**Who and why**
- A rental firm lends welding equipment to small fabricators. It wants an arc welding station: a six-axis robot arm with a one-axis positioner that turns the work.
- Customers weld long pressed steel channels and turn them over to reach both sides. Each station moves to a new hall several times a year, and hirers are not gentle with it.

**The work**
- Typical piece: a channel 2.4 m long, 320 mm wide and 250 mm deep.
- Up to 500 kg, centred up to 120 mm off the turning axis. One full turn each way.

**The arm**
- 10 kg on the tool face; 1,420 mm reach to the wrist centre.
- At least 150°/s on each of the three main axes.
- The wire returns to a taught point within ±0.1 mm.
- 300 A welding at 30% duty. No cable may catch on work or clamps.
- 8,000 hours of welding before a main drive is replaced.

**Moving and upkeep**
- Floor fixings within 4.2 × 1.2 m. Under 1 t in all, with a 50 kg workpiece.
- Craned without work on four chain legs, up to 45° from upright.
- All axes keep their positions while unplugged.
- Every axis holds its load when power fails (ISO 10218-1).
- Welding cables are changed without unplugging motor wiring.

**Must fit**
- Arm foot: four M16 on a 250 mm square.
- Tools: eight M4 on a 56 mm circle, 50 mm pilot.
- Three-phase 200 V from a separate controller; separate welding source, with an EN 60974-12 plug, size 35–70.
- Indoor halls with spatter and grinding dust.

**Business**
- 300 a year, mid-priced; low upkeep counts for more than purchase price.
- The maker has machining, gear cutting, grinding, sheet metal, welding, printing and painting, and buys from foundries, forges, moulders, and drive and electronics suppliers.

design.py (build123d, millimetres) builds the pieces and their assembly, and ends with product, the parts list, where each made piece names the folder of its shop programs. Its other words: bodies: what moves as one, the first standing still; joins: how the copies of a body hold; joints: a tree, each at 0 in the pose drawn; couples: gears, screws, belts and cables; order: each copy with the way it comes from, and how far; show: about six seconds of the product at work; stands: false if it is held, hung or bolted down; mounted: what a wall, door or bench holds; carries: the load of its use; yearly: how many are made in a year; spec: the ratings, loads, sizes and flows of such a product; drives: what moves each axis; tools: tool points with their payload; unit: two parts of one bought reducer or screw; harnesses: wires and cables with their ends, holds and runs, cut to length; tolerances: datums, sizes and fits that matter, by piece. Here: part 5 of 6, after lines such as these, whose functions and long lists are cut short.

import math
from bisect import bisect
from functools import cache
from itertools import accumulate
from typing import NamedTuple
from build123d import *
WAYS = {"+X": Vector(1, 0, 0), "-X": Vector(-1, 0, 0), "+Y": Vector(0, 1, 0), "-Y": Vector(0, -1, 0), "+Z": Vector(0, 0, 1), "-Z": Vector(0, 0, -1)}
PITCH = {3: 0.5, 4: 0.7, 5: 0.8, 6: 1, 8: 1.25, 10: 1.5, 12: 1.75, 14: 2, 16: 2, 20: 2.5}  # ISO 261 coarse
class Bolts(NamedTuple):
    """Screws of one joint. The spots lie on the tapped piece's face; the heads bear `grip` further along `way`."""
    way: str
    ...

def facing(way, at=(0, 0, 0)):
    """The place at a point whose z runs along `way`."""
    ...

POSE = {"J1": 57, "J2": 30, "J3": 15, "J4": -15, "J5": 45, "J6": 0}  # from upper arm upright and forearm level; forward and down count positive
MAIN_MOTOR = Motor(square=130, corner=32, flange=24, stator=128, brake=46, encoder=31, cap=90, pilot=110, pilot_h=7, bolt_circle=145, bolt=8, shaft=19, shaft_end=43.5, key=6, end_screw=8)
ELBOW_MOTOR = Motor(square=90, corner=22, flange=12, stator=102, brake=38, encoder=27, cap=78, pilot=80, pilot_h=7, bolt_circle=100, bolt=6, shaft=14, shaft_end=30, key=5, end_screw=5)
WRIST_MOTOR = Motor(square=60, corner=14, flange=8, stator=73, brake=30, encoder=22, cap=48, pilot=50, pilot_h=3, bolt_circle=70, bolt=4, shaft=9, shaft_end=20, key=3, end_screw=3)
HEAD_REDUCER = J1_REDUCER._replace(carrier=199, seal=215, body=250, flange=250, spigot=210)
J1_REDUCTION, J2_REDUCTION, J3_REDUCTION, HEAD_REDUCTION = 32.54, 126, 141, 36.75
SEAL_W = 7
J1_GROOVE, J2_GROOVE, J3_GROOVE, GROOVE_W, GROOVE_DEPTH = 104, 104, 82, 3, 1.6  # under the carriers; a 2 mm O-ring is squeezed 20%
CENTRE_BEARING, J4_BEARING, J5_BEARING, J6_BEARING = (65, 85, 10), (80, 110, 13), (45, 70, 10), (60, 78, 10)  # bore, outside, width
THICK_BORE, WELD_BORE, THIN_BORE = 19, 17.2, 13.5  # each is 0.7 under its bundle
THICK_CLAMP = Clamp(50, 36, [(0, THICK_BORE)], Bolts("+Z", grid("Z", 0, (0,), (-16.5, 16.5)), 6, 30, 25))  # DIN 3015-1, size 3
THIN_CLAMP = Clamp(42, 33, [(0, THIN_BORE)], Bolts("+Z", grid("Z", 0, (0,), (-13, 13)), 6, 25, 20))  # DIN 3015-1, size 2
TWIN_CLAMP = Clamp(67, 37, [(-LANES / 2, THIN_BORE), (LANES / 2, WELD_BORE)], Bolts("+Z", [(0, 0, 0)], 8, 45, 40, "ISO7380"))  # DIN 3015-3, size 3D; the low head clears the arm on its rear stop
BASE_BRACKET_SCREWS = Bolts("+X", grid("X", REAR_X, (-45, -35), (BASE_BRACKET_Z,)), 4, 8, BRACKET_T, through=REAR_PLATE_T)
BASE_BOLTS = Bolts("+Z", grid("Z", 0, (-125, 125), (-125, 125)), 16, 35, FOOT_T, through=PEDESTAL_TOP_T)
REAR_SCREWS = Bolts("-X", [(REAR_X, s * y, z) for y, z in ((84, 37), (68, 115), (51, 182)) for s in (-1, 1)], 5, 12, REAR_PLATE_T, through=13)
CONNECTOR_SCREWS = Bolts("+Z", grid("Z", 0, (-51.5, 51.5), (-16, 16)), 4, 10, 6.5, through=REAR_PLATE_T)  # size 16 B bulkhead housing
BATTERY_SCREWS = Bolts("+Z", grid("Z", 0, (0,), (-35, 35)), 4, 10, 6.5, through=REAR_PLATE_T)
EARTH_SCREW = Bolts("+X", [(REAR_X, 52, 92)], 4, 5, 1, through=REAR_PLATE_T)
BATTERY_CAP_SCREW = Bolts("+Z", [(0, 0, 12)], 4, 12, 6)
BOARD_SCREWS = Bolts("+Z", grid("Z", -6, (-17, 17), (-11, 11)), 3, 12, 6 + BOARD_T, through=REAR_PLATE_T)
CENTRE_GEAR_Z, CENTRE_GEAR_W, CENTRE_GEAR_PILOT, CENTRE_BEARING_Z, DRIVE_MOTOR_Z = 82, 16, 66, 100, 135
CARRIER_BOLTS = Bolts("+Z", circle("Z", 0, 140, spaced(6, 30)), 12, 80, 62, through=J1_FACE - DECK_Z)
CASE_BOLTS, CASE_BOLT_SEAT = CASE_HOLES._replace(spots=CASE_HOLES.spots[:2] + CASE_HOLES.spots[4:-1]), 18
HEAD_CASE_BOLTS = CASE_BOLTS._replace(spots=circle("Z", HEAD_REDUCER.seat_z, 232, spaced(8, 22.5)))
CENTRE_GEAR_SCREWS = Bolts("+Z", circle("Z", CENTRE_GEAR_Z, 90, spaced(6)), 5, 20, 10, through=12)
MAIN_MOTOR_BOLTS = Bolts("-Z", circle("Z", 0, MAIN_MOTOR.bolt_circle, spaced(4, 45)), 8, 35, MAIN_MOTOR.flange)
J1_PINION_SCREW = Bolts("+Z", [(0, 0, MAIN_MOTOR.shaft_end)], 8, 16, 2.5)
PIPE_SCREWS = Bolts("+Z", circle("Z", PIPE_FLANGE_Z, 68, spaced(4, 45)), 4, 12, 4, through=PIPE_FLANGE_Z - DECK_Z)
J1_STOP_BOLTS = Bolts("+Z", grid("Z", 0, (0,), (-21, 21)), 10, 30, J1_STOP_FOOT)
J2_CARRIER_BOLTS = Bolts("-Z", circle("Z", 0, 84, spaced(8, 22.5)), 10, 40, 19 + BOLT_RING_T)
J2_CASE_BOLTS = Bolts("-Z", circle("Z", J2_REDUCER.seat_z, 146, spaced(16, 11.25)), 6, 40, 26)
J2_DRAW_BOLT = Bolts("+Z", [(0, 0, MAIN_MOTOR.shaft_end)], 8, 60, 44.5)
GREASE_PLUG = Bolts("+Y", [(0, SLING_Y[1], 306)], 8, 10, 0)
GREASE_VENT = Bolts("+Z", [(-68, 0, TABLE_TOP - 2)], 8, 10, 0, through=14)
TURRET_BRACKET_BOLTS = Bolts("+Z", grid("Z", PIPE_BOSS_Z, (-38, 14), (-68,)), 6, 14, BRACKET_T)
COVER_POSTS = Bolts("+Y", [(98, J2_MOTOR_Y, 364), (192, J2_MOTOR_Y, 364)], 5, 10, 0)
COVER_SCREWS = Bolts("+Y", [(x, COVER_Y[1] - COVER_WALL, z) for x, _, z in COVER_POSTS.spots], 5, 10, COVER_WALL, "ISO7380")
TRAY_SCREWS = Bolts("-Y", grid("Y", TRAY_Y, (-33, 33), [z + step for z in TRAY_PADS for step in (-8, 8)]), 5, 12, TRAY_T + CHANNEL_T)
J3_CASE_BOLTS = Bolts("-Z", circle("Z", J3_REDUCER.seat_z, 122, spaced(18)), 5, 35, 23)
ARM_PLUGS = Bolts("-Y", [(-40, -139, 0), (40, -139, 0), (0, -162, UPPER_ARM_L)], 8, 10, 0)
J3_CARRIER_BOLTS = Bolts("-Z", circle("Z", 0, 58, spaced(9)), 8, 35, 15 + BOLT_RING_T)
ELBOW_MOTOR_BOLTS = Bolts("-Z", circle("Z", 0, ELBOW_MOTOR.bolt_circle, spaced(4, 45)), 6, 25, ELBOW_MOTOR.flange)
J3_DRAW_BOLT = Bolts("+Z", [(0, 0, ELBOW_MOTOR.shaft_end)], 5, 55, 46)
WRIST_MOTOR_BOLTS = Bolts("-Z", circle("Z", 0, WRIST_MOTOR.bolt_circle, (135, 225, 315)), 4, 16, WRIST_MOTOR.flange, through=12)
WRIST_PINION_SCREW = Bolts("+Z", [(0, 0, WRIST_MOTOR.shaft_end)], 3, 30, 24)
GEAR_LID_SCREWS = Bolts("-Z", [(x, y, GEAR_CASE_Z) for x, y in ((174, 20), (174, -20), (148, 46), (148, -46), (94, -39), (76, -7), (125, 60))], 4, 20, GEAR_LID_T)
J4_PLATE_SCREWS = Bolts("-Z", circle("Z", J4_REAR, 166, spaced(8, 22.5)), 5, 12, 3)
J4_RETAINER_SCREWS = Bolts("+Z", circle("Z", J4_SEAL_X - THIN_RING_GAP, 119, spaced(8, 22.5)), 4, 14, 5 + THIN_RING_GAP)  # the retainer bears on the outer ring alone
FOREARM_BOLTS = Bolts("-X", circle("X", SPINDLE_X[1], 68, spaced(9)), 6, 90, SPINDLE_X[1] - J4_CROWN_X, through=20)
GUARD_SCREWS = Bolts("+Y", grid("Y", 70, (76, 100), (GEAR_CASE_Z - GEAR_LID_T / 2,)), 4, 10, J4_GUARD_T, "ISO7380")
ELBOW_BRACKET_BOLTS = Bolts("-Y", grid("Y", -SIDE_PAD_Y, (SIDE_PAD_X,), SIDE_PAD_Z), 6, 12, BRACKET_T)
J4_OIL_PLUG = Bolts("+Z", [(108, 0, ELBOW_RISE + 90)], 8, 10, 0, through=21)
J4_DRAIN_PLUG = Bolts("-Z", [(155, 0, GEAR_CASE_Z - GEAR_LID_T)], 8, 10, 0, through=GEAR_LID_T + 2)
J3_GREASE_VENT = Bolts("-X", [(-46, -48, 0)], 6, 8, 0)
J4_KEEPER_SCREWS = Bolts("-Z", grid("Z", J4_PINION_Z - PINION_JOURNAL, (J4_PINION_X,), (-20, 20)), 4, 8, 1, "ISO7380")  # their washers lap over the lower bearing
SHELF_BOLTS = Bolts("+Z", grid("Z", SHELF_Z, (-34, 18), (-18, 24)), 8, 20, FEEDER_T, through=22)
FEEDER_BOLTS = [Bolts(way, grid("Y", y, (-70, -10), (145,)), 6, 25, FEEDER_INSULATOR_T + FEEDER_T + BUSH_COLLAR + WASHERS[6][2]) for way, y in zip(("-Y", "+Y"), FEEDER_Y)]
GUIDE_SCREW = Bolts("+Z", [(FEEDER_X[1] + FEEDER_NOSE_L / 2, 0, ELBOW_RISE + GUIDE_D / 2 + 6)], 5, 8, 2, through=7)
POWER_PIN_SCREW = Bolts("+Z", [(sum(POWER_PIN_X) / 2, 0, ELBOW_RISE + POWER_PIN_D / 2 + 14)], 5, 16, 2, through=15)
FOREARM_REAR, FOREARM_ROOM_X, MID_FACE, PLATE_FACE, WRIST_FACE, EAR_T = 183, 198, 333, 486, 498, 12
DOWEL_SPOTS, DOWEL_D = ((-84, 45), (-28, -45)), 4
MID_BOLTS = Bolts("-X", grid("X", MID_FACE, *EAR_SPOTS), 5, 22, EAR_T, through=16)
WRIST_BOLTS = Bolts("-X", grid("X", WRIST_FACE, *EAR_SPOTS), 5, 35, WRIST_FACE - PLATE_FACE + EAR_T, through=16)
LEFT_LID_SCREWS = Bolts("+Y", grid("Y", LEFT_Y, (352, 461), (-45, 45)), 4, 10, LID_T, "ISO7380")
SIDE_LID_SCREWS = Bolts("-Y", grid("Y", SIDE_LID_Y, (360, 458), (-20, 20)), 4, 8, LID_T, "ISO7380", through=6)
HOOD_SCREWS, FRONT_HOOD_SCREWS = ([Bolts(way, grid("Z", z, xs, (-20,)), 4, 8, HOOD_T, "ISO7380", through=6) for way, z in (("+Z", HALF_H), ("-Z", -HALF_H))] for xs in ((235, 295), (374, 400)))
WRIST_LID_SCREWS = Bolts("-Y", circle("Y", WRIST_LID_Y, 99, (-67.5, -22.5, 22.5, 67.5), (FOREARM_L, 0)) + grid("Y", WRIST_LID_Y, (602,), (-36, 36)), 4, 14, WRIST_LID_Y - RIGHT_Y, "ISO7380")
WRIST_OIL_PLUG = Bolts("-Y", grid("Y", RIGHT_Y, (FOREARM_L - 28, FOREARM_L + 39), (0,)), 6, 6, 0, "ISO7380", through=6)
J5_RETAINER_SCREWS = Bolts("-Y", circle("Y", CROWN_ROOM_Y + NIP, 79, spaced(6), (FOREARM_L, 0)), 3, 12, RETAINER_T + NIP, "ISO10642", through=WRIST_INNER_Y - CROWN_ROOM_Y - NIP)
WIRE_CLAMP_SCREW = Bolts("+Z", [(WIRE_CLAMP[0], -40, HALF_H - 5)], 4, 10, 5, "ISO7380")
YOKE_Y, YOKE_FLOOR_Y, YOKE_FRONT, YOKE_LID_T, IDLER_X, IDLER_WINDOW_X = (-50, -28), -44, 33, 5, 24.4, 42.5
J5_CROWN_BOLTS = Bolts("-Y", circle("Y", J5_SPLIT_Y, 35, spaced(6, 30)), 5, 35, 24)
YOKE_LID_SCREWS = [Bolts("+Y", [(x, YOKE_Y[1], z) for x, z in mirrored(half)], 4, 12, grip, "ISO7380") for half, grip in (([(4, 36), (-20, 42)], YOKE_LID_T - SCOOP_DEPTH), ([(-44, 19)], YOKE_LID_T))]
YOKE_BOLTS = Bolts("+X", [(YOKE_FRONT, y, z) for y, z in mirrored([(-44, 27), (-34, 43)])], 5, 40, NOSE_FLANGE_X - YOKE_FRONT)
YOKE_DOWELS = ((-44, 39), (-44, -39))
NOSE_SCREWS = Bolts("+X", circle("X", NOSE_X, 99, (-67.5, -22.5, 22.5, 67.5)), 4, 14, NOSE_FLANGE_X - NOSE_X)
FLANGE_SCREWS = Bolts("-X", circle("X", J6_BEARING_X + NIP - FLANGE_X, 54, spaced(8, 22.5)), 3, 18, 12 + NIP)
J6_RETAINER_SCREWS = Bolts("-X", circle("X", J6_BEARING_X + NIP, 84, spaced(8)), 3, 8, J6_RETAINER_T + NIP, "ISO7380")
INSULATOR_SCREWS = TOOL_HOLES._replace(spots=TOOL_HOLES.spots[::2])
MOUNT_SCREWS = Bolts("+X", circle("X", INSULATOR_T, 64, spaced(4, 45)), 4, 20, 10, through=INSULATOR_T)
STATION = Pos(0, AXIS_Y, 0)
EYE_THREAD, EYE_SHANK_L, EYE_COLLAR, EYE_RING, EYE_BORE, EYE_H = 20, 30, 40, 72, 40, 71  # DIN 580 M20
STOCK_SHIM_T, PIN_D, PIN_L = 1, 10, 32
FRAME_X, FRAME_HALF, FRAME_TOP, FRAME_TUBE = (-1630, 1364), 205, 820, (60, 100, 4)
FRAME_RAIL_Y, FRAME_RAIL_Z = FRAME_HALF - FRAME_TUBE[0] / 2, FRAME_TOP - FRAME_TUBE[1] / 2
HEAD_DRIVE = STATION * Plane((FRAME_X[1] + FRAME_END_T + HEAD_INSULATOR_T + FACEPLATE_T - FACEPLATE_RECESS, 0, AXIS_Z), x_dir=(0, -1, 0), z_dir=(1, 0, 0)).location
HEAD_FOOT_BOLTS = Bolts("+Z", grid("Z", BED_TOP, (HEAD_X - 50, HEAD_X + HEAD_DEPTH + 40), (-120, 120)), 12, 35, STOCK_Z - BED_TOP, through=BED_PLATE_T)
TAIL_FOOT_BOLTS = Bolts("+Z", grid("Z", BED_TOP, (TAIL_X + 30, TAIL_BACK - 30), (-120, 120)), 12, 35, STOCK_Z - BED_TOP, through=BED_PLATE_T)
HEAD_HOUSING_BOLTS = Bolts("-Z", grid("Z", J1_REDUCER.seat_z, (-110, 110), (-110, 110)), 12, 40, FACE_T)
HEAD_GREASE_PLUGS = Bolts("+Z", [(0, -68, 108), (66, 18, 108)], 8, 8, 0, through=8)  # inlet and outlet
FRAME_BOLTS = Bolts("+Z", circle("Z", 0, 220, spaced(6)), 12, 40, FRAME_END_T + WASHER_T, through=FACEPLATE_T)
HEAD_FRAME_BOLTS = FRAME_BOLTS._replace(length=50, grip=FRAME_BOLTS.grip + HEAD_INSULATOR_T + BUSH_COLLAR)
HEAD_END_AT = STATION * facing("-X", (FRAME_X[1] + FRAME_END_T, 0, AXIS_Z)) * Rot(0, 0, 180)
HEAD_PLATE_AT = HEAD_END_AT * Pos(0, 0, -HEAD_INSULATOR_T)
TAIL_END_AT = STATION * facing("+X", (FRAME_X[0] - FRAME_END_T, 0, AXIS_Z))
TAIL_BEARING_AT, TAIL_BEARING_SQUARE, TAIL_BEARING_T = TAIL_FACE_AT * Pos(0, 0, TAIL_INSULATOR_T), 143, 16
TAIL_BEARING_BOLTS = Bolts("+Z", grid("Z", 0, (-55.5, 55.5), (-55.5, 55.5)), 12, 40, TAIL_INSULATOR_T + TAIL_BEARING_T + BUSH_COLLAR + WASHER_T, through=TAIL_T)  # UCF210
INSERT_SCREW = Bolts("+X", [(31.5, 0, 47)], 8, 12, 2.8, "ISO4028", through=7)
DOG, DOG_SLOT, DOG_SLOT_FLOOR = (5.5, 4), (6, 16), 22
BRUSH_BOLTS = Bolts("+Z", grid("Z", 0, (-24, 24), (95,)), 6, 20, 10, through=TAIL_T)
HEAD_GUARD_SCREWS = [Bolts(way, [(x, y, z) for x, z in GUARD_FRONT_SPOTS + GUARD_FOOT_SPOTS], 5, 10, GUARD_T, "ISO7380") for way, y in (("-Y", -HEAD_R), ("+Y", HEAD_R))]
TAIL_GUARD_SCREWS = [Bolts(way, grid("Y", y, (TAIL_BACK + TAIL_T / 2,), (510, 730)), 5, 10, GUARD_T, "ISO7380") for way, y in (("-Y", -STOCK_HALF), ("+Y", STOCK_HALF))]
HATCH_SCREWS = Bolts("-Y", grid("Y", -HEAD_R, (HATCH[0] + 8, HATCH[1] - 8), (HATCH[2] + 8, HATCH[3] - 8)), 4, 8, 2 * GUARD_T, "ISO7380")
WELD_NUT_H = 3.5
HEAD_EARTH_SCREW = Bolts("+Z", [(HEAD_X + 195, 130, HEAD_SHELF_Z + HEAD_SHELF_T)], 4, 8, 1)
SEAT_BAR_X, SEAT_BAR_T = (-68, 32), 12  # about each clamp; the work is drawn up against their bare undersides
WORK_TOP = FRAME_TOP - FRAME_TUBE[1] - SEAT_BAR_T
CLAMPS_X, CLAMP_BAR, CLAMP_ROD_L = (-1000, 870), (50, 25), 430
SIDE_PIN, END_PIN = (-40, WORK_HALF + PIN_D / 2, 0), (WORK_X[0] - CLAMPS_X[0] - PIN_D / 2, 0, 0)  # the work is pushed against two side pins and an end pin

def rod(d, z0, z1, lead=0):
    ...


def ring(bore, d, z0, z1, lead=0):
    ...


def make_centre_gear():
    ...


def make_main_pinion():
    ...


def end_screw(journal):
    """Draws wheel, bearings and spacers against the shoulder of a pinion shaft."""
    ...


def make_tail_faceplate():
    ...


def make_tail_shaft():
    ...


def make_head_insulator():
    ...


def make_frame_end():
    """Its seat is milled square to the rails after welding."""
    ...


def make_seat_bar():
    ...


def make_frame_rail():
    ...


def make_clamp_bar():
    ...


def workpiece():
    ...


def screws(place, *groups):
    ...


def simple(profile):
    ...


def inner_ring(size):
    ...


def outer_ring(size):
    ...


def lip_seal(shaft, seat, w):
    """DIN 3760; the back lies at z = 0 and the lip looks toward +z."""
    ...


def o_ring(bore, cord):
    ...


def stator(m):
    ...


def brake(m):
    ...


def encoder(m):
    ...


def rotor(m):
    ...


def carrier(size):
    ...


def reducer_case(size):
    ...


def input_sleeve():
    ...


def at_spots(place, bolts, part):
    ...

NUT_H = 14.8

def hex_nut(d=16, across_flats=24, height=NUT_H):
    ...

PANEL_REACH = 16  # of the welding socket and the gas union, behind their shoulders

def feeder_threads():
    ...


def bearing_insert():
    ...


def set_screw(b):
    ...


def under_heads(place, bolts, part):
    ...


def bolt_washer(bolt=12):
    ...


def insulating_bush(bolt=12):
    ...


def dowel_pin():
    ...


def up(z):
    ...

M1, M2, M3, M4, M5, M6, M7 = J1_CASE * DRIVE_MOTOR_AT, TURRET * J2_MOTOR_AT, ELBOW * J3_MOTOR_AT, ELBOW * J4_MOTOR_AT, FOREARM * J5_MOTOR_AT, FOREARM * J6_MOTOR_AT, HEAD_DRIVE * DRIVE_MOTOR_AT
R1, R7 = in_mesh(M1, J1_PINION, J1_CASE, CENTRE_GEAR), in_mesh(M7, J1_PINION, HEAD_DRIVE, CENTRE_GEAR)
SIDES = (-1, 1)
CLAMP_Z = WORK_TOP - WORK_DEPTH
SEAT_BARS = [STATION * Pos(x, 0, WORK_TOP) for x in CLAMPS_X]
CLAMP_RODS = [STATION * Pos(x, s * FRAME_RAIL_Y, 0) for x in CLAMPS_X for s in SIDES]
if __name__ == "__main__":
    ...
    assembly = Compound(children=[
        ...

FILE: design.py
        HEAD_DRIVE * up(-GROOVE_DEPTH / 2) * o_ring(J1_GROOVE - 4, 2),  # Carrier O-ring-3
        TAIL_END_AT * make_tail_faceplate(),  # Tail faceplate-1
        TAIL_END_AT * make_tail_shaft(),  # Tail shaft-1
        TAIL_BEARING_AT * bearing_insert(),  # Tail bearing insert-1
        *at_spots(TAIL_BEARING_AT, INSERT_SCREW, up(INSERT_SCREW.grip) * set_screw(INSERT_SCREW)),  # Insert set screw
        *[place * make_frame_end() for place in (HEAD_END_AT, TAIL_END_AT)],  # Frame end
        *[STATION * Pos(sum(FRAME_X) / 2, s * FRAME_RAIL_Y, FRAME_RAIL_Z) * make_frame_rail() for s in SIDES],  # Frame rail
        HEAD_PLATE_AT * make_head_insulator(),  # Head insulator-1
        *under_heads(HEAD_PLATE_AT, HEAD_FRAME_BOLTS, insulating_bush()),  # Insulating bush
        *under_heads(HEAD_PLATE_AT, HEAD_FRAME_BOLTS, bolt_washer()),  # Bolt washer
        *screws(HEAD_PLATE_AT, HEAD_FRAME_BOLTS),  # Head frame bolt
        *under_heads(TAIL_END_AT, FRAME_BOLTS, bolt_washer()),  # Bolt washer
        *screws(TAIL_END_AT, FRAME_BOLTS),  # Frame bolt
        *[place * make_seat_bar() for place in SEAT_BARS],  # Seat bar
        *[SEAT_BARS[k] * Pos(s) * up(SEAT_BAR_T - PIN_L) * dowel_pin() for k, s in ((0, SIDE_PIN), (1, SIDE_PIN), (0, END_PIN))],  # Datum pin
        STATION * workpiece(),  # Workpiece-1
        *[STATION * Pos(x, 0, CLAMP_Z) * make_clamp_bar() for x in CLAMPS_X],  # Clamp bar

        *[place * up(FRAME_TOP + 20) * simple(rod(16, -CLAMP_ROD_L, 0)) for place in CLAMP_RODS],  # Clamp rod
        *[place * up(z) * hex_nut() for z in (FRAME_TOP, WORK_TOP - NUT_H, CLAMP_Z - CLAMP_BAR[1] - NUT_H) for place in CLAMP_RODS],  # Clamp nut
        HEAD_DRIVE * carrier(HEAD_REDUCER),  # Positioner carrier-1
        HEAD_DRIVE * reducer_case(HEAD_REDUCER),  # Positioner reducer case-1
        HEAD_DRIVE * input_sleeve(),  # Positioner input sleeve-1
        HEAD_DRIVE * up(HEAD_REDUCER.body_z) * lip_seal(HEAD_REDUCER.carrier, HEAD_REDUCER.seal, SEAL_W),  # Positioner oil seal-1
        *screws(HEAD_DRIVE, CARRIER_BOLTS),  # Positioner carrier bolt
        HEAD_DRIVE * up(HEAD_REDUCER.seat_z + 4) * o_ring(206.8, 2),  # Positioner O-ring-1
        *screws(HEAD_DRIVE, HEAD_CASE_BOLTS),  # Positioner case bolt
        HEAD_DRIVE * up(CENTRE_GEAR_Z) * make_centre_gear(),  # Centre gear-2
        *screws(HEAD_DRIVE, CENTRE_GEAR_SCREWS),  # Positioner gear screw
        HEAD_DRIVE * up(CENTRE_BEARING_Z) * inner_ring(CENTRE_BEARING),  # Centre bearing inner-2
        HEAD_DRIVE * up(CENTRE_BEARING_Z) * outer_ring(CENTRE_BEARING),  # Centre bearing outer-2
        M7 * stator(MAIN_MOTOR),  # Positioner motor-1
        M7 * brake(MAIN_MOTOR),  # Positioner brake-1
        M7 * encoder(MAIN_MOTOR),  # Positioner encoder-1
        R7 * rotor(MAIN_MOTOR),  # Positioner rotor-1
        M7 * up(MAIN_MOTOR.pilot_h / 2) * o_ring(106.8, 2),  # Motor O-ring-3
        *screws(M7, MAIN_MOTOR_BOLTS),  # Positioner motor bolt
        R7 * make_main_pinion(),  # Main pinion-2
        R7 * simple(ring(8.4, 24, 44, 46)),  # Pinion washer-2
        *screws(R7, J1_PINION_SCREW),  # Main pinion screw
    ])


# ---------------------------------------------------------------- pieces and bodies
CASTING, BILLET, PLATE, SHEET, BAR, GEAR_STEEL = "aluminium A356", "aluminium 6061-T6", "mild steel S235", "steel DC01", "free-cutting steel 11SMnPb30", "case-hardening steel 16MnCr5"
S355, STUD_STEEL, LAMINATE = "structural steel S355", "alloy steel 42CrMo4", "phenolic laminate"
YELLOW, AMBER, DARK, GREY = "#f2c800 paint", "#e0ac10 paint", "#343a46 paint", "#6c7486 paint"
J1_UNIT = f"hollow cycloidal reducer, {J1_REDUCTION}:1, built to order on the RV-50C gear set: case 12 x M10 on 204, carrier 6 x M12 on 140"
POSITIONER_UNIT = f"hollow cycloidal reducer, {HEAD_REDUCTION}:1, built to order on the RV-100C gear set: case 8 x M10 on 232, carrier 6 x M12 on 140"
CLAMP_KIND = "flame-retardant polyamide, rounded mouths"
J2_UNIT, J3_UNIT = f"cycloidal reducer RV-42N, {J2_REDUCTION}:1", f"cycloidal reducer RV-25N, {J3_REDUCTION}:1"
TORCH = "air-cooled MIG robot torch 350 A, 22 degree neck, with collision mount and rotating cable connection"
PINION_PAIR, FLANGE_PAIR = (f"angular ball bearing {size}, matched back to back with light preload" for size in ("7201 B, 12x32x10", "71812, 60x78x10"))
SERVOS = {MAIN_MOTOR: ("2.5 kW, 8 N m, 4000 rpm", 9600), ELBOW_MOTOR: ("750 W, 2.4 N m, 5000 rpm", 4000), WRIST_MOTOR: ("400 W, 1.27 N m, 6000 rpm", 1700)}  # rating, grams


def made(folder, material, finish):
    return {"folder": folder, "material": material, "finish": finish}


def male(d, length):
    return {"male": True, "d": d, "pitch": PITCH[d], "from": [0, 0, 0], "to": [0, 0, -length]}


def female(*groups):
    return [{"male": False, "d": b.d, "pitch": PITCH[b.d], "from": list(s), "to": list(Vector(s) - WAYS[b.way] * b.depth)} for b in groups for s in b.spots]


def bought(name, finish, grams, *tapped_for):
    return {"bought": name, "finish": finish, "grams": grams, **({"threads": female(*tapped_for)} if tapped_for else {})}


def fastener(b):
    return {"bought": f"{b.kind} M{b.d}x{b.length}", "finish": "blackened steel"}


def nut(kind, d, height, grams):
    return bought(f"{kind} M{d}", "steel", grams, Bolts("+Z", [(0, 0, height)], d, 0, 0, through=height))


def seal(name):
    return {"bought": name, "finish": "black rubber", "material": "rubber NBR"}


def ground_shim(size):
    return {"bought": f"shim ring DIN 988 {size}x1, ground to fit", "finish": "steel"}


def servo(m, part, axis):
    rating, grams = SERVOS[m]
    share, finish = {"stator": (0.56, "black paint"), "brake": (0.2, "black paint"), "encoder": (0.04, "#c8281e plastic"), "rotor": (0.2, "steel")}[part]
    shaft_end = [Bolts("+Z", [(0, 0, m.shaft_end)], m.end_screw, 0, 0, through=2.5 * m.end_screw)] * (part == "rotor")
    return bought(f"AC servo motor 200 V, {rating}, with 90 V brake, absolute encoder and oil-sealed shaft ({axis})", finish, round(share * grams), *shaft_end)


def copies(name, count, first=1):
    return [f"{name}-{first + k}" for k in range(count)]


PIECES = {
    "Pedestal foot": made("pedestal_foot", PLATE, DARK),
    "Pedestal front": made("pedestal_front", PLATE, DARK),
    "Pedestal side": made("pedestal_side", PLATE, DARK),
    "Pedestal top": made("pedestal_top", PLATE, DARK),
    "Base": made("base", "cast iron", DARK),
    "Base bolt": fastener(BASE_BOLTS),
    "Rating plate": bought("self-adhesive aluminium rating plate 64x26", "aluminium", 2.2),
    "J1 pipe": made("j1_pipe", "steel C45", "blackened steel"),
    "Pipe liner": made("pipe_liner", "acetal (POM)", "black plastic"),
    "Pipe O-ring": seal("ORING 52.6x1.5"),
    "Pipe screw": fastener(PIPE_SCREWS),
    "Connector plate": made("connector_plate", PLATE, DARK),
    "Rear screw": fastener(REAR_SCREWS),
    "Connector": bought("heavy-duty bulkhead connector, size 16 B, modular insert", "grey paint", 320),
    "Connector screw": fastener(CONNECTOR_SCREWS),
    "Battery case": bought("battery case for 4 C cells, with 0.1 A fuse", "black plastic", 70, BATTERY_CAP_SCREW),
    "Cell": bought("alkaline cell LR14 (C), 1.5 V", "steel", 65),
    "Battery cap": bought("battery cap with contact bridges", "black plastic", 20),
    "Battery case screw": fastener(BATTERY_SCREWS),
    "Battery cap screw": fastener(BATTERY_CAP_SCREW),
    "Weld socket": {**bought("insulated welding panel plug 35-70 (EN 60974-12), 13 mm pin, 400 A", "black plastic", 110), "threads": [male(16, PANEL_REACH)]},
    "Weld socket nut": nut("thin nut DIN 439", 16, 8, 19),
    "Gas union": {**bought("push-in bulkhead union for 6 mm hose", "brass", 22), "threads": [male(12, PANEL_REACH)]},
    "Gas union nut": nut("thin nut DIN 439", 12, 6, 8),
    "Earth screw": fastener(EARTH_SCREW),
    "Base bracket": made("base_bracket", PLATE, DARK),
    "Base bracket screw": fastener(BASE_BRACKET_SCREWS),
    "Battery board": made("battery_board", "FR4", "green plastic"),
    "Board spacer": bought("nylon spacer 3.2x6x6", "white plastic", 0.2),
    "Board screw": fastener(BOARD_SCREWS),
    "Turret": made("turret", CASTING, YELLOW),
    "J1 carrier": bought(J1_UNIT, "blackened steel", 8200),
    "J1 reducer case": bought(J1_UNIT, "blackened steel", 6400, CASE_BOLTS),
    "J1 input sleeve": bought(J1_UNIT, "steel", 1000, CENTRE_GEAR_SCREWS),
    "J1 oil seal": seal(J1_UNIT),
    "Carrier O-ring": seal("ORING 100x2"),
    "J1 carrier bolt": fastener(CARRIER_BOLTS),
    "Case O-ring": seal("ORING 180.8x2"),
    "J1 case bolt": fastener(CASE_BOLTS),
    "Centre gear": made("centre_gear", GEAR_STEEL, "steel"),
    "J1 gear screw": fastener(CENTRE_GEAR_SCREWS),
    "Centre bearing inner": bought("ball bearing 6813, 65x85x10", "steel", 55),
    "Centre bearing outer": bought("ball bearing 6813, 65x85x10", "steel", 75),
    "J1 motor": servo(MAIN_MOTOR, "stator", "J1"),
    "J1 brake": servo(MAIN_MOTOR, "brake", "J1"),
    "J1 encoder": servo(MAIN_MOTOR, "encoder", "J1"),
    "J1 rotor": servo(MAIN_MOTOR, "rotor", "J1"),
    "Motor O-ring": seal("ORING 106.8x2"),
    "J1 motor bolt": fastener(MAIN_MOTOR_BOLTS),
    "Main pinion": made("main_pinion", GEAR_STEEL, "steel"),
    "Pinion washer": bought("washer DIN 9021 M8", "zinc steel", 6),
    "Main pinion screw": fastener(J1_PINION_SCREW),
    "Pipe seal": seal("shaft seal 55x72x7"),
    "Turret bracket": made("turret_bracket", PLATE, DARK),
    "Turret bracket bolt": fastener(TURRET_BRACKET_BOLTS),
    "Grease plug": fastener(GREASE_PLUG),
    "Grease vent": fastener(GREASE_VENT),
    "J1 stop": made("j1_stop", S355, "blackened steel"),
    "J1 stop bolt": fastener(J1_STOP_BOLTS),
    "J2 stop stud": made("j2_stop_stud", STUD_STEEL, "blackened steel"),
    "J2 buffer": seal("rubber bush 22x33x35, 90 Shore A"),
    "Shoulder cover": made("shoulder_cover", "PC-ABS V0", "#f2c800 plastic"),
    "Cover post": {**bought("hexagon spacer M5, male and female", "zinc steel", 85), "threads": [male(5, 10), *female(COVER_SCREWS.seen_from(facing("+Y", COVER_POSTS.spots[0])))[:1]]},
    "Cover screw": fastener(COVER_SCREWS),
    "Upper arm": made("upper_arm", CASTING, YELLOW),
    "J2 carrier": bought(J2_UNIT, "blackened steel", 3800, J2_CARRIER_BOLTS),
    "J2 reducer case": bought(J2_UNIT, "blackened steel", 2500),
    "J2 oil seal": seal(J2_UNIT),
    "J2 input gear": bought(J2_UNIT, "steel", 475),
    "J2 O-ring": seal("ORING 126.8x2"),
    "J2 bolt ring": made("j2_bolt_ring", STUD_STEEL, "steel"),
    "J2 carrier bolt": fastener(J2_CARRIER_BOLTS),
    "J2 case bolt": fastener(J2_CASE_BOLTS),
    "J2 motor": servo(MAIN_MOTOR, "stator", "J2"),
    "J2 brake": servo(MAIN_MOTOR, "brake", "J2"),
    "J2 encoder": servo(MAIN_MOTOR, "encoder", "J2"),
    "J2 rotor": servo(MAIN_MOTOR, "rotor", "J2"),
    "J2 draw bolt": fastener(J2_DRAW_BOLT),
    "J2 motor bolt": fastener(MAIN_MOTOR_BOLTS),
    "Arm plug": fastener(ARM_PLUGS),
    "Cable tray": made("cable_tray", PLATE, DARK),
    "Cable cover": made("cable_cover", SHEET, DARK),
    "Tray screw": fastener(TRAY_SCREWS),
    "Elbow casing": made("elbow_casing", CASTING, YELLOW),
    "J3 carrier": bought(J3_UNIT, "blackened steel", 2200, J3_CARRIER_BOLTS),
    "J3 reducer case": bought(J3_UNIT, "blackened steel", 1600),
    "J3 oil seal": seal(J3_UNIT),
    "J3 input gear": bought(J3_UNIT, "steel", 275),
    "J3 O-ring": seal("ORING 104.8x2"),
    "J3 carrier O-ring": seal("ORING 78x2"),
    "J3 grease vent": fastener(J3_GREASE_VENT),
    "J3 bolt ring": made("j3_bolt_ring", STUD_STEEL, "steel"),
    "J3 carrier bolt": fastener(J3_CARRIER_BOLTS),
    "J3 case bolt": fastener(J3_CASE_BOLTS),
    "J3 motor": servo(ELBOW_MOTOR, "stator", "J3"),
    "J3 brake": servo(ELBOW_MOTOR, "brake", "J3"),
    "J3 encoder": servo(ELBOW_MOTOR, "encoder", "J3"),
    "J3 rotor": servo(ELBOW_MOTOR, "rotor", "J3"),
    "J3 draw bolt": fastener(J3_DRAW_BOLT),
    "J3 motor bolt": fastener(ELBOW_MOTOR_BOLTS),
    "J3 motor O-ring": seal("ORING 76.8x2"),
    "J3 stop stud": made("j3_stop_stud", STUD_STEEL, "blackened steel"),
    "J3 buffer": seal("rubber bush 22x33x26, 90 Shore A"),
    "Elbow bracket": made("elbow_bracket", PLATE, DARK),
    "Elbow bracket bolt": fastener(ELBOW_BRACKET_BOLTS),
    "Feeder bracket": made("feeder_bracket", PLATE, DARK),
    "Shelf bolt": fastener(SHELF_BOLTS),
    "Wire feeder": bought("four-roll robot wire feeder, 24 V, with tacho and gas valve", "#6f7482 paint", 4200, *feeder_threads()),
    "Feeder lid": bought("four-roll robot wire feeder, 24 V, with tacho and gas valve", "#d8d020 plastic", 200),
    "Feeder bolt": fastener(FEEDER_BOLTS[0]),
    "Feeder insulator": made("feeder_insulator", LAMINATE, "brown plastic"),
    "Feeder bush": bought("flanged insulating bush for M6, glass-epoxy G10", "brown plastic", 1.4),
    "Feeder washer": {"bought": "ISO7089 M6"},
    "Base clamp": bought(f"twin cable clamp DIN 3015-3 size 3D, rubber-lined to {THICK_BORE} and {WELD_BORE}, {CLAMP_KIND}", "black plastic", 40),
    "Twin clamp": bought(f"twin cable clamp DIN 3015-3 size 3D, rubber-lined to {THIN_BORE} and {WELD_BORE}, {CLAMP_KIND}", "black plastic", 44),
    "Twin clamp plate": bought("cover plate DIN 3015-3 size 3D", "zinc steel", 45),
    "Twin clamp screw": fastener(TWIN_CLAMP.screws),
    "Harness clamp": bought(f"cable clamp DIN 3015-1 size 3, rubber-lined to {THICK_BORE}, {CLAMP_KIND}", "black plastic", 30),
    "Weld cable clamp": bought(f"cable clamp DIN 3015-1 size 3, rubber-lined to {WELD_BORE}, {CLAMP_KIND}", "black plastic", 32),
    "Cable clamp screw": fastener(THICK_CLAMP.screws),
    "Elbow clamp": bought(f"cable clamp DIN 3015-1 size 2, rubber-lined to {THIN_BORE}, {CLAMP_KIND}", "black plastic", 24),
    "Elbow clamp screw": fastener(THIN_CLAMP.screws),
    "Guide tube": made("guide_tube", "acetal (POM)", "black plastic"),
    "Guide screw": fastener(GUIDE_SCREW),
    "Power pin": bought("power pin of the torch cable, 13 mm, with gas way and two control contacts", "brass", 18),
    "Power pin screw": fastener(POWER_PIN_SCREW),
    "J4 gear lid": made("j4_gear_lid", BILLET, YELLOW),
    "Gear lid dowel": {"bought": "ISO2338 4x12"},
    "Gear lid screw": fastener(GEAR_LID_SCREWS),
    "J4 drain plug": fastener(J4_DRAIN_PLUG),
    "J4 motor guard": made("j4_motor_guard", PLATE, YELLOW),
    "Guard screw": fastener(GUARD_SCREWS),
    "J4 motor": servo(WRIST_MOTOR, "stator", "J4"),
    "J4 brake": servo(WRIST_MOTOR, "brake", "J4"),
    "J4 encoder": servo(WRIST_MOTOR, "encoder", "J4"),
    "J4 rotor": servo(WRIST_MOTOR, "rotor", "J4"),
    "Wrist motor O-ring": seal("ORING 41x1.5"),
    "J4 motor bolt": fastener(WRIST_MOTOR_BOLTS),
    "Wrist pinion": made("wrist_pinion", GEAR_STEEL, "steel"),
    "Wrist pinion screw": fastener(WRIST_PINION_SCREW),
    "Tip bearing inner": {"bought": "BEARING 6800"},
    "Tip bearing outer": {"bought": "BEARING 6800"},
    "J4 pinion shaft": made("j4_pinion_shaft", GEAR_STEEL, "steel"),
    "J4 wheel": made("j4_wheel", GEAR_STEEL, "steel"),
    "Short spacer": made("short_spacer", BAR, "steel"),
    "Outer spacer": made("outer_spacer", BAR, "steel"),
    "J4 pinion bearing inner": bought(PINION_PAIR, "steel", 12),
    "J4 pinion bearing outer": bought(PINION_PAIR, "steel", 25),
    "Key": bought("parallel key DIN 6885 A 4x4x20", "steel", 2.4),
    "Shaft washer": bought("hardened shaft end washer 4.3x15x3", "blackened steel", 3.8),
    "Shaft screw": fastener(end_screw(0)),
    "Keeper washer": bought("washer DIN 9021 M4", "zinc steel", 1),
    "Keeper screw": fastener(J4_KEEPER_SCREWS),
    "Forearm": made("forearm", CASTING, YELLOW),
    "J4 face gear": made("j4_face_gear", GEAR_STEEL, "steel"),
    "J4 shim": made("j4_shim", SHEET, "steel"),
    "J4 seal sleeve": made("j4_seal_sleeve", GEAR_STEEL, "steel"),
    "J4 spindle": made("j4_spindle", "steel C45", "steel"),
    "J4 pipe": made("j4_pipe", "steel C45", "blackened steel"),
    "Forearm O-ring": seal("ORING 55x1.5"),
    "Forearm bolt": fastener(FOREARM_BOLTS),
    "J4 bearing inner": bought("crossed roller bearing 80x110x13", "steel", 160),
    "J4 bearing outer": bought("crossed roller bearing 80x110x13", "steel", 240),
    "J4 retainer": made("j4_retainer", BILLET, DARK),
    "J4 retainer O-ring": seal("ORING 110x1.5"),
    "J4 retainer screw": fastener(J4_RETAINER_SCREWS),
    "J4 oil seal": seal("shaft seal 90x105x7"),
    "J4 rear plate": made("j4_rear_plate", BILLET, YELLOW),
    "J4 plate O-ring": seal("ORING 143x1.5"),
    "J4 plate screw": fastener(J4_PLATE_SCREWS),
    "J4 rear seal": seal("shaft seal 56x72x7"),
    "Sight glass": {**bought("oil sight glass M16", "brass", 15), "threads": [male(16, 6)]},
    "Oil plug": fastener(J4_OIL_PLUG),
    "Motor housing": made("motor_housing", CASTING, YELLOW),
    "Mid bolt": fastener(MID_BOLTS),
    "Mid dowel": {"bought": "ISO2338 4x12"},
    "Motor plate": made("motor_plate", BILLET, YELLOW),
    "Wrist dowel": {"bought": "ISO2338 4x24"},
    "Wrist housing": made("wrist_housing", CASTING, DARK),
    "Wrist bolt": fastener(WRIST_BOLTS),
    "Wire clamp": bought("cable clamp block, polyamide, with M4 insert", "black plastic", 6, WIRE_CLAMP_SCREW),
    "Wire clamp screw": fastener(WIRE_CLAMP_SCREW),
    "Left lid": made("left_lid", "aluminium 5052-H32", YELLOW),
    "Left lid screw": fastener(LEFT_LID_SCREWS),
    "Side lid": made("side_lid", "aluminium 5052-H32", YELLOW),
    "Side lid screw": fastener(SIDE_LID_SCREWS),
    "Forearm hood": made("forearm_hood", "aluminium 5052-H32", YELLOW),
    "Front hood": made("front_hood", "aluminium 5052-H32", YELLOW),
    "Hood screw": fastener(HOOD_SCREWS[0]),
    "Wrist lid": made("wrist_lid", BILLET, DARK),
    "Wrist lid screw": fastener(WRIST_LID_SCREWS),
    "Wrist oil plug": fastener(WRIST_OIL_PLUG),
    "J5 motor": servo(WRIST_MOTOR, "stator", "J5"),
    "J5 brake": servo(WRIST_MOTOR, "brake", "J5"),
    "J5 encoder": servo(WRIST_MOTOR, "encoder", "J5"),
    "J5 rotor": servo(WRIST_MOTOR, "rotor", "J5"),
    "J5 motor bolt": fastener(WRIST_MOTOR_BOLTS),
    "Countershaft": made("countershaft", GEAR_STEEL, "steel"),
    "Counter wheel": made("counter_wheel", GEAR_STEEL, "steel"),
    "Counter key": bought("parallel key DIN 6885 A 3x3x10", "steel", 0.65),
    "Counter bearing inner": {"bought": "BEARING 688"},
    "Counter bearing outer": {"bought": "BEARING 688"},
    "Counter needle bearing": bought("drawn-cup needle bearing HK1010", "steel", 4.1),
    "Counter thrust washer": bought("bronze thrust washer 10x18x1.5", "bronze", 2.2),
    "J5 pinion shaft": made("j5_pinion_shaft", GEAR_STEEL, "steel"),
    "Wrist wheel": made("wrist_wheel", GEAR_STEEL, "steel"),
    "Long spacer": made("long_spacer", BAR, "steel"),
    "J5 pinion bearing inner": bought(PINION_PAIR, "steel", 12),
    "J5 pinion bearing outer": bought(PINION_PAIR, "steel", 25),
    "J6 motor": servo(WRIST_MOTOR, "stator", "J6"),
    "J6 brake": servo(WRIST_MOTOR, "brake", "J6"),
    "J6 encoder": servo(WRIST_MOTOR, "encoder", "J6"),
    "J6 rotor": servo(WRIST_MOTOR, "rotor", "J6"),
    "J6 motor bolt": fastener(WRIST_MOTOR_BOLTS),
    "Coupling": bought("clamp coupling 18x28, bores 9 keyed and 8", "aluminium", 20),
    "Drive shaft": made("drive_shaft", "steel C45", "steel"),
    "Drive pinion": made("drive_pinion", GEAR_STEEL, "steel"),
    "Drive pin": {"bought": "slotted spring pin ISO 8752 2x12", "finish": "blackened steel"},
    "Drive seal": seal("shaft seal 8x14x4"),
    "Drive bearing inner": {"bought": "BEARING 688"},
    "Drive bearing outer": {"bought": "BEARING 688"},
    "J6 pinion shaft": made("j6_pinion_shaft", GEAR_STEEL, "steel"),
    "J6 pinion bearing inner": {"bought": "BEARING 6901"},
    "J6 pinion bearing outer": {"bought": "BEARING 6901"},
    "Yoke": made("yoke", BILLET, DARK),
    "J5 face gear": made("j5_face_gear", GEAR_STEEL, "steel"),
    "J5 shim": ground_shim("45x55"),
    "J5 seal sleeve": made("j5_seal_sleeve", GEAR_STEEL, "steel"),
    "J5 gear dowel": {"bought": "ISO2338 4x24"},
    "J5 gear bolt": fastener(J5_CROWN_BOLTS),
    "J5 bearing inner": bought("crossed roller bearing 45x70x10", "steel", 60),
    "J5 bearing outer": bought("crossed roller bearing 45x70x10", "steel", 90),
    "J5 retainer": made("j5_retainer", PLATE, "steel"),
    "J5 retainer screw": fastener(J5_RETAINER_SCREWS),
    "J5 oil seal": seal("shaft seal 52x62x5"),
    "Yoke lid": made("yoke_lid", BILLET, DARK),
    "Yoke lid dowel": {"bought": "ISO2338 4x12"},
    "Yoke lid screw": fastener(YOKE_LID_SCREWS[0]),
    "Cross shaft": made("cross_shaft", GEAR_STEEL, "steel"),
    "J6 face gear": made("j6_face_gear", GEAR_STEEL, "steel"),
    "J6 shim": ground_shim("12x18"),
    "Preload shim": ground_shim("17x24"),
    "Cross bearing inner": {"bought": "BEARING 6901"},
    "Cross bearing outer": {"bought": "BEARING 6901"},
    "Idler": made("idler", GEAR_STEEL, "steel"),
    "Idler needle bearing": bought("drawn-cup needle bearing HK1012", "steel", 4.8),
    "Idler pin": bought("hardened and ground dowel pin ISO 8734 A 10x22, 60 HRC", "steel", 13.5),
    "J6 housing": made("j6_housing", BILLET, DARK),
    "J6 nose": made("j6_nose", BILLET, DARK),
    "Yoke dowel": {"bought": "ISO2338 4x12"},
    "Yoke bolt": fastener(YOKE_BOLTS),
    "Nose screw": fastener(NOSE_SCREWS),
    "J6 retainer": made("j6_retainer", SHEET, "steel"),
    "J6 retainer screw": fastener(J6_RETAINER_SCREWS),
    "Tool flange": made("tool_flange", "steel C45", "blackened steel"),
    "J6 bearing inner": bought(FLANGE_PAIR, "steel", 45),
    "J6 bearing outer": bought(FLANGE_PAIR, "steel", 60),
    "J6 oil seal": seal("shaft seal 64x76x7"),
    "J6 rear seal": seal("shaft seal 48x56x4"),
    "Flange gear": made("flange_gear", GEAR_STEEL, "steel"),
    "Flange shim": made("flange_shim", SHEET, "steel"),
    "Flange screw": fastener(FLANGE_SCREWS),
    "J6 pipe": made("j6_pipe", GEAR_STEEL, "blackened steel"),
    "Insulator": made("insulator", LAMINATE, "black plastic"),
    "Insulator screw": fastener(INSULATOR_SCREWS),
    "Torch mount": bought(TORCH, "black plastic", 900),
    "Torch neck": bought(TORCH, "black plastic", 350),
    "Gas nozzle": bought(TORCH, "copper", 90),
    "Mount screw": fastener(MOUNT_SCREWS),
    "Bed foot": made("bed_foot", PLATE, DARK),
    "Bed rail": made("bed_rail", PLATE, DARK),
    "Bed tie": made("bed_tie", PLATE, DARK),
    "Tail bed plate": made("tail_bed_plate", PLATE, GREY),
    "Head bed plate": made("head_bed_plate", PLATE, GREY),
    "Eye boss": made("eye_boss", PLATE, GREY),
    "Eye bolt": {**bought(f"eye bolt DIN 580 M{EYE_THREAD}", "blackened steel", 450), "threads": [male(EYE_THREAD, EYE_SHANK_L)]},
    "Stock shim": {"bought": "slotted stainless machine shim 50x50, in a pack of 1 mm as needed", "finish": "steel"},
    "Stock dowel": {"bought": f"ISO2338 {PIN_D}x{PIN_L}"},
    "Housing dowel": {"bought": f"ISO2338 {PIN_D}x{PIN_L}"},
    "Headstock foot": made("headstock_foot", PLATE, GREY),
    "Headstock face": made("headstock_face", PLATE, GREY),
    "Headstock side": made("headstock_side", PLATE, GREY),
    "Headstock back": made("headstock_back", PLATE, GREY),
    "Headstock shelf": made("headstock_shelf", PLATE, GREY),
    "Headstock bolt": fastener(HEAD_FOOT_BOLTS),
    "Headstock housing": made("headstock_housing", "cast iron", GREY),
    "Housing bolt": fastener(HEAD_HOUSING_BOLTS),
    "End cap": seal("sealing cap 72x7"),
    "Head connector screw": fastener(CONNECTOR_SCREWS),
    "Head earth screw": fastener(HEAD_EARTH_SCREW),
    "Head grease plug": fastener(HEAD_GREASE_PLUGS),
    "Head guard": made("head_guard", SHEET, AMBER),
    "Head guard end": made("head_guard_end", SHEET, AMBER),
    "Head guard screw": fastener(HEAD_GUARD_SCREWS[0]),
    "Hatch": made("hatch", SHEET, "#b08238 paint"),
    "Hatch nut": nut("weld nut DIN 929", 4, WELD_NUT_H, 1.2),
    "Hatch screw": fastener(HATCH_SCREWS),
    "Tailstock foot": made("tailstock_foot", PLATE, GREY),
    "Tailstock face": made("tailstock_face", PLATE, GREY),
    "Tailstock side": made("tailstock_side", PLATE, GREY),
    "Tailstock cap": made("tailstock_cap", PLATE, GREY),
    "Tailstock bolt": fastener(TAIL_FOOT_BOLTS),
    "Tail bearing": bought("flange bearing unit UCF210", "dark grey paint", 1700),
    "Tail bearing bolt": fastener(TAIL_BEARING_BOLTS),
    "Earth brush": bought("welding earth brush 400 A, sprung, on an insulated base", "brass", 700),
    "Brush bolt": fastener(BRUSH_BOLTS),
    "Tail guard": made("tail_guard", SHEET, AMBER),
    "Tail guard end": made("tail_guard_end", SHEET, AMBER),
    "Tail guard screw": fastener(TAIL_GUARD_SCREWS[0]),
    "Head faceplate": made("head_faceplate", PLATE, "blackened steel"),
    "Faceplate cap": seal("sealing cap 40x7"),
    "Tail faceplate": made("tail_faceplate", PLATE, "steel"),
    "Tail shaft": made("tail_shaft", S355, "steel"),
    "Tail bearing insert": bought("flange bearing unit UCF210", "steel", 700, INSERT_SCREW),
    "Insert set screw": {**bought("dog-point set screw ISO 4028 M8x12, with threadlocker", "blackened steel", 3), "threads": [male(INSERT_SCREW.d, INSERT_SCREW.length - DOG[1])]},
    "Frame end": made("frame_end", PLATE, DARK),
    "Frame rail": made("frame_rail", PLATE, DARK),
    "Frame bolt": fastener(FRAME_BOLTS),
    "Head frame bolt": fastener(HEAD_FRAME_BOLTS),
    "Head insulator": made("head_insulator", LAMINATE, "brown plastic"),
    "Tail insulator": made("tail_insulator", LAMINATE, "brown plastic"),
    "Insulating bush": bought("flanged insulating bush for M12, glass-epoxy G10", "brown plastic", 5),
    "Bolt washer": {"bought": "ISO7089 M12"},
    "Seat bar": made("seat_bar", PLATE, DARK),
    "Datum pin": bought(f"hardened dowel pin ISO 8734 A {PIN_D}x{PIN_L}", "steel", 20),
    "Workpiece": {"bought": "the customer's pressed steel channel", "finish": "#4a4048 paint", "material": PLATE, "prop": True},
    "Clamp bar": made("clamp_bar", PLATE, DARK),
    "Clamp rod": {"bought": f"ROD M16x{CLAMP_ROD_L}"},
    "Clamp nut": {"bought": "ISO4032 M16"},
    "Positioner carrier": bought(POSITIONER_UNIT, "blackened steel", 11000),
    "Positioner reducer case": bought(POSITIONER_UNIT, "blackened steel", 8500, HEAD_CASE_BOLTS),
    "Positioner input sleeve": bought(POSITIONER_UNIT, "steel", 1000, CENTRE_GEAR_SCREWS),
    "Positioner oil seal": seal(POSITIONER_UNIT),
    "Positioner carrier bolt": fastener(CARRIER_BOLTS),
    "Positioner O-ring": seal("ORING 206.8x2"),
    "Positioner case bolt": fastener(HEAD_CASE_BOLTS),
    "Positioner gear screw": fastener(CENTRE_GEAR_SCREWS),
    "Positioner motor": servo(MAIN_MOTOR, "stator", "positioner"),
    "Positioner brake": servo(MAIN_MOTOR, "brake", "positioner"),

    "Positioner encoder": servo(MAIN_MOTOR, "encoder", "positioner"),
    "Positioner rotor": servo(MAIN_MOTOR, "rotor", "positioner"),
    "Positioner motor bolt": fastener(MAIN_MOTOR_BOLTS),
}

BODIES = {
    "floor": ["Pedestal foot-1", *copies("Pedestal front", 2), *copies("Pedestal side", 2), "Pedestal top-1", "Base-1", *copies("Base bolt", 4), "J1 pipe-1", "Pipe O-ring-1",
        "Pipe liner-1", "Rating plate-1", "Base clamp-1", "Twin clamp plate-1", "Twin clamp screw-1",
        *copies("Pipe screw", 4), "Connector plate-1", *copies("Rear screw", 6), "Connector-1", *copies("Connector screw", 4), *copies("Battery case", 2), *copies("Cell", 8), *copies("Battery cap", 2),
        *copies("Battery case screw", 4), *copies("Battery cap screw", 2), "Weld socket-1", "Weld socket nut-1", "Gas union-1", "Gas union nut-1", "Earth screw-1", "Base bracket-1",
        *copies("Base bracket screw", 2), "Battery board-1", *copies("Board spacer", 4), *copies("Board screw", 4), "J1 carrier-1", "Carrier O-ring-1", *copies("J1 carrier bolt", 6),
        *copies("Bed foot", 4), *copies("Bed rail", 2), *copies("Bed tie", 4), "Tail bed plate-1", "Head bed plate-1", *copies("Eye boss", 4), *copies("Eye bolt", 4), "Headstock foot-1", "Headstock face-1",
        *copies("Headstock side", 2), "Headstock back-1", "Headstock shelf-1", *copies("Headstock bolt", 4), "Headstock housing-1", *copies("Housing bolt", 4), "End cap-1", "Connector-2",
        *copies("Head connector screw", 4), "Head earth screw-1", *copies("Head grease plug", 2), "Head guard-1", "Head guard end-1", *copies("Head guard screw", 12), "Hatch-1",
        *copies("Hatch nut", 4), *copies("Hatch screw", 4), "Tailstock foot-1", *copies("Tailstock face", 2), *copies("Tailstock side", 2), "Tailstock cap-1", *copies("Tailstock bolt", 4),
        "Tail bearing-1", *copies("Tail bearing bolt", 4), "Earth brush-1", *copies("Brush bolt", 2), "Tail guard-1", "Tail guard end-1", *copies("Tail guard screw", 4),
        "Positioner reducer case-1", "Positioner oil seal-1", "Positioner O-ring-1", *copies("Positioner case bolt", 8), "Centre bearing outer-2", "Positioner motor-1", "Positioner brake-1",
        "Positioner encoder-1", "Motor O-ring-3", *copies("Positioner motor bolt", 4), "J1 stop-1", *copies("J1 stop bolt", 2), *copies("Stock shim", 8), *copies("Stock dowel", 4),
        *copies("Housing dowel", 2), "Tail insulator-1", *copies("Insulating bush", 4), *copies("Bolt washer", 4)],
    "turret": ["Turret-1", "J1 reducer case-1", "J1 oil seal-1", "Case O-ring-1", *copies("J1 case bolt", 9), "Centre bearing outer-1", "J1 motor-1", "J1 brake-1", "J1 encoder-1",
        "Motor O-ring-1", *copies("J1 motor bolt", 4), "Pipe seal-1", "Turret bracket-1", *copies("Turret bracket bolt", 2), "Grease plug-1", "Grease vent-1", *copies("J2 buffer", 2),
        *copies("J2 stop stud", 2), "J1 stop-2", *copies("J1 stop bolt", 2, 3), "J2 bolt ring-1", "Twin clamp-1", "Twin clamp plate-2", "Twin clamp screw-2", "Harness clamp-1", "Weld cable clamp-1", *copies("Cable clamp screw", 4),
        "Shoulder cover-1", *copies("Cover post", 2), *copies("Cover screw", 2), "J2 carrier-1", "Carrier O-ring-2", *copies("J2 carrier bolt", 8), "J2 motor-1",
        "J2 brake-1", "J2 encoder-1", *copies("J2 motor bolt", 4), "Motor O-ring-2"],
    "J1 input": ["J1 input sleeve-1", "Centre gear-1", *copies("J1 gear screw", 6), "Centre bearing inner-1"],
    "J1 rotor": ["J1 rotor-1", "Main pinion-1", "Pinion washer-1", "Main pinion screw-1"],
    "upper arm": ["Upper arm-1", "J2 reducer case-1", "J2 oil seal-1", "J2 O-ring-1", *copies("J2 case bolt", 16), *copies("Arm plug", 3), "Cable tray-1", "Cable cover-1",
        *copies("Tray screw", 8), "J3 reducer case-1", "J3 oil seal-1", "J3 O-ring-1", *copies("J3 case bolt", 18),
        "Twin clamp-2", "Twin clamp plate-3", "Twin clamp screw-3", "Weld cable clamp-2", *copies("Cable clamp screw", 2, 5), "Elbow clamp-2", *copies("Elbow clamp screw", 2, 3)],
    "J2 rotor": ["J2 input gear-1", "J2 rotor-1", "J2 draw bolt-1"],
    "elbow": ["Elbow casing-1", "J3 carrier-1", "J3 carrier O-ring-1", "J3 grease vent-1", *copies("J3 carrier bolt", 9), "J3 motor-1", "J3 brake-1", "J3 encoder-1",
        *copies("J3 motor bolt", 4), "J3 motor O-ring-1", "J3 buffer-1", "J3 stop stud-1", "Elbow bracket-1", *copies("Elbow bracket bolt", 2), "Feeder bracket-1", *copies("Shelf bolt", 4),
        "Wire feeder-1", "Feeder lid-1", "Guide tube-1", "Guide screw-1", "Power pin-1", "Power pin screw-1", *copies("Feeder bolt", 4), "J4 gear lid-1", *copies("Gear lid screw", 7), "J4 drain plug-1", "J4 motor guard-1", *copies("Guard screw", 2),
        "J4 motor-1", "J4 brake-1", "J4 encoder-1", "Wrist motor O-ring-1", *copies("J4 motor bolt", 3), *copies("J4 pinion bearing outer", 2), "Outer spacer-1", *copies("Keeper washer", 2),
        *copies("Keeper screw", 2), "J4 bearing outer-1", "J4 retainer-1", *copies("J4 retainer screw", 8), "J4 oil seal-1", "J4 rear plate-1", "J4 plate O-ring-1",
        *copies("J4 plate screw", 8), "J4 retainer O-ring-1", "J4 rear seal-1", "Sight glass-1", "Oil plug-1", "J3 bolt ring-1", "Gear lid dowel-1", "Tip bearing outer-1",
        *copies("Feeder insulator", 2), *copies("Feeder bush", 4), *copies("Feeder washer", 4), "Weld cable clamp-3", *copies("Cable clamp screw", 2, 7), "Elbow clamp-1", *copies("Elbow clamp screw", 2)],
    "J3 rotor": ["J3 input gear-1", "J3 rotor-1", "J3 draw bolt-1"],
    "J4 rotor": ["J4 rotor-1", "Wrist pinion-1", "Wrist pinion screw-1", "Tip bearing inner-1"],
    "J4 pinion": ["J4 pinion shaft-1", "J4 wheel-1", "Short spacer-1", *copies("J4 pinion bearing inner", 2), "Key-1", "Shaft washer-1", "Shaft screw-1"],
    "forearm": ["Forearm-1", "J4 face gear-1", "J4 shim-1", "J4 seal sleeve-1", "J4 spindle-1", "J4 pipe-1", "Forearm O-ring-1", *copies("Forearm bolt", 9), "J4 bearing inner-1", "Motor housing-1", *copies("Mid bolt", 4),
        *copies("Mid dowel", 2), "Motor plate-1", *copies("Wrist dowel", 2), "Wrist housing-1", *copies("Wrist bolt", 4), "Wire clamp-1", "Wire clamp screw-1", "Left lid-1",
        *copies("Left lid screw", 4), "Side lid-1", *copies("Side lid screw", 4), "Forearm hood-1", "Front hood-1", *copies("Hood screw", 8), "Wrist lid-1", *copies("Wrist lid screw", 6), "Sight glass-2",
        *copies("Wrist oil plug", 2), "Keeper washer-3", "Keeper screw-3", "J5 motor-1", "J5 brake-1", "J5 encoder-1", "Wrist motor O-ring-2", *copies("J5 motor bolt", 3),
        "Tip bearing outer-2", "Counter bearing outer-1", "Counter needle bearing-1", "Counter thrust washer-1",
        *copies("J5 pinion bearing outer", 2), "J6 motor-1", "J6 brake-1", "J6 encoder-1", *copies("J6 motor bolt", 3), "Drive seal-1",
        "Outer spacer-2", "Drive bearing outer-1", *copies("J6 pinion bearing outer", 2), "J5 bearing outer-1", "J5 retainer-1", *copies("J5 retainer screw", 6), "J5 oil seal-1"],
    "J5 rotor": ["J5 rotor-1", "Wrist pinion-2", "Wrist pinion screw-2", "Tip bearing inner-2"],
    "countershaft": ["Countershaft-1", "Counter wheel-1", "Counter key-1", "Counter bearing inner-1"],
    "J5 pinion": ["J5 pinion shaft-1", "Wrist wheel-1", "Short spacer-2", *copies("J5 pinion bearing inner", 2), "Key-2", "Shaft washer-2", "Shaft screw-2"],
    "J6 rotor": ["J6 rotor-1", "Coupling-1", "Drive shaft-1", "Drive pinion-1", "Drive pin-1", "Drive bearing inner-1"],
    "J6 pinion": ["J6 pinion shaft-1", "Wrist wheel-2", "Short spacer-3", "Long spacer-1", *copies("J6 pinion bearing inner", 2), "Key-3", "Shaft washer-3", "Shaft screw-3"],
    "yoke": ["Yoke-1", "J5 face gear-1", *copies("J5 gear bolt", 6), "J5 bearing inner-1", "Yoke lid-1", *copies("Yoke lid screw", 6), *copies("Cross bearing outer", 2), "Idler pin-1",
        "J6 housing-1", "J6 nose-1", *copies("Yoke dowel", 2), *copies("Yoke bolt", 4), *copies("Nose screw", 4), "J6 retainer-1", *copies("J6 bearing outer", 2), "J6 oil seal-1",
        "J6 rear seal-1", *copies("J6 retainer screw", 8), "J5 shim-1", "J5 seal sleeve-1", *copies("J5 gear dowel", 2), *copies("Yoke lid dowel", 2), "Preload shim-1"],
    "cross shaft": ["Cross shaft-1", "J6 face gear-1", "J6 shim-1", *copies("Cross bearing inner", 2), "Key-4", "Shaft washer-4", "Shaft screw-4"],
    "idler": ["Idler-1", "Idler needle bearing-1"],
    "flange": ["Tool flange-1", *copies("J6 bearing inner", 2), "Flange gear-1", "Flange shim-1", *copies("Flange screw", 8), "J6 pipe-1", "Insulator-1", *copies("Insulator screw", 4), "Torch mount-1",
        "Torch neck-1", "Gas nozzle-1", *copies("Mount screw", 4)],
    "frame": ["Head faceplate-1", "Faceplate cap-1", "Carrier O-ring-3", "Tail faceplate-1", "Tail shaft-1", "Tail bearing insert-1", "Insert set screw-1",
        *copies("Frame end", 2), *copies("Frame rail", 2), *copies("Frame bolt", 6), "Workpiece-1", *copies("Clamp bar", 2), *copies("Clamp rod", 4), *copies("Clamp nut", 12),
        "Positioner carrier-1", *copies("Positioner carrier bolt", 6), "Head insulator-1", *copies("Insulating bush", 6, 5), *copies("Bolt washer", 12, 5), *copies("Head frame bolt", 6),
        *copies("Seat bar", 2), *copies("Datum pin", 3)],
    "positioner input": ["Positioner input sleeve-1", "Centre gear-2", *copies("Positioner gear screw", 6), "Centre bearing inner-2"],
    "positioner rotor": ["Positioner rotor-1", "Main pinion-2", "Pinion washer-2", "Main pinion screw-2"],
}


def each(name):
    """Every copy of a piece; a single copy or a group stands for itself."""
    return [c for held in BODIES.values() for c in held if c.rpartition("-")[0] == name] or [name]


def joined(how, first, *others):
    return [[a, b, how] for a in each(first) for other in others for b in each(other)]


# ---------------------------------------------------------------- joins
# Welds are MAG fillets; the hatch's nuts are projection-welded. Outer bearing rings slide into H7 seats, with retaining compound in the wrist, and lie between a shoulder and a keeper, or their shaft's other bearing.
# All screws of drives and shafts, and all that enter an oil or grease room, take sealing threadlocker; the flat joints of those rooms take flange sealant. Neither film is drawn
JOINS = [
    *joined("weld", "Pedestal front", "Pedestal foot", "Pedestal side", "Pedestal top"), *joined("weld", "Pedestal side", "Pedestal foot", "Pedestal top"),
    *joined("weld", "Bed rail", "Bed foot", "Bed tie", "Tail bed plate", "Head bed plate"),  # beside each eye bolt the plate's seams run unbroken for 100, on both sides of the rail
    *joined("weld", "Tail bed plate", "Eye boss-1", "Eye boss-2"), *joined("weld", "Head bed plate", "Eye boss-3", "Eye boss-4"),
    *joined("weld", "Headstock side", "Headstock foot", "Headstock face", "Headstock back", "Headstock shelf"), *joined("weld", "Headstock foot", "Headstock face", "Headstock back"),
    *joined("weld", "Headstock shelf", "Headstock face"), *joined("weld", "Tailstock face", "Tailstock foot", "Tailstock side", "Tailstock cap"),
    *joined("weld", "Frame rail", "Frame end", "Seat bar"), *joined("weld", "Tail shaft", "Tail faceplate"), *joined("weld", "Head guard", "Head guard end", "Hatch nut"), *joined("weld", "Tail guard", "Tail guard end"),
    *joined("press", "Elbow casing", "J3 stop stud", "Gear lid dowel", "Tip bearing outer-1"), *([stud, stud.replace("stop stud", "buffer"), "press"] for stud in each("J2 stop stud") + each("J3 stop stud")),
    *([held, pin, "press"] for held, pin in zip(["Headstock foot-1"] * 2 + ["Tailstock foot-1"] * 2 + ["Seat bar-1", "Seat bar-2", "Seat bar-1"], each("Stock dowel") + each("Datum pin"))),
    *joined("press", "Turret", "Pipe seal", "J2 stop stud"), *joined("press", "Headstock housing", "End cap", "Housing dowel"), *joined("press", "Head faceplate", "Faceplate cap"),
    *([f"Centre gear-{k}", f"Centre bearing inner-{k}", "press"] for k in (1, 2)),
    *joined("press", "J4 retainer", "J4 oil seal"), *joined("press", "J4 rear plate", "J4 rear seal"), *joined("press", "J4 spindle", "J4 pipe"),
    *joined("press", "Wrist housing", "J5 oil seal", "Wrist dowel", "Counter needle bearing", "Tip bearing outer-2"), *joined("press", "J1 pipe", "Pipe liner"), *joined("glue", "Base", "Rating plate"),
    *joined("press", "Motor plate", "Drive seal"), *joined("press", "Forearm", "Mid dowel", "J4 seal sleeve"),
    *joined("press", "Countershaft", "Counter wheel", "Counter bearing inner"), *joined("press", "Drive shaft", "Drive pinion", "Drive pin", "Drive bearing inner"),
    *joined("clamp", "Coupling", "Drive shaft", "J6 rotor"),
    *joined("press", "Idler", "Idler needle bearing"), *joined("press", "Yoke", "Idler pin", "Yoke dowel", "Yoke lid dowel", "J5 gear dowel", "J5 seal sleeve"),
    *joined("press", "J6 nose", "J6 oil seal"), *joined("press", "J6 housing", "J6 rear seal"), *joined("press", "Tool flange", "J6 pipe"),
]


def dowel_positions(spots, *levels):
    return {"features": [{"at": [x, *s], "size": "H7", "position": 0.02} for x in levels for s in spots]}


# The dowel holes between the housings of forearm and wrist end blind, so each piece is reamed by itself; the tight ones have a close position
TOLERANCES = {
    "Forearm": dowel_positions(DOWEL_SPOTS, MID_FACE - DOWEL_D),
    "Motor plate": dowel_positions(DOWEL_SPOTS, PLATE_FACE + DOWEL_D),
    "Wrist housing": dowel_positions(DOWEL_SPOTS, WRIST_FACE + DOWEL_D),
    "Yoke": dowel_positions(YOKE_DOWELS, YOKE_FRONT - DOWEL_D),
    "together": [["Yoke", "Yoke lid"], ["Headstock face", "Headstock housing"]],
}


# ---------------------------------------------------------------- joints and drives
def spot(place, *at):
    return [round(v, 3) for v in (place * Pos(*at)).position] if at else [round(v, 3) for v in place.position]


def heading(place, way):
    return [round(v, 6) for v in (place * Pos(WAYS.get(way) or Vector(way).normalized())).position - place.position]


def hinge(name, on, moves, place, way="+Z", travel=None):
    return {"name": name, "type": "hinge", "on": on, "moves": moves, "at": spot(place), "axis": heading(place, way), **({"range": [v - POSE.get(name, 0) for v in travel]} if travel else {})}
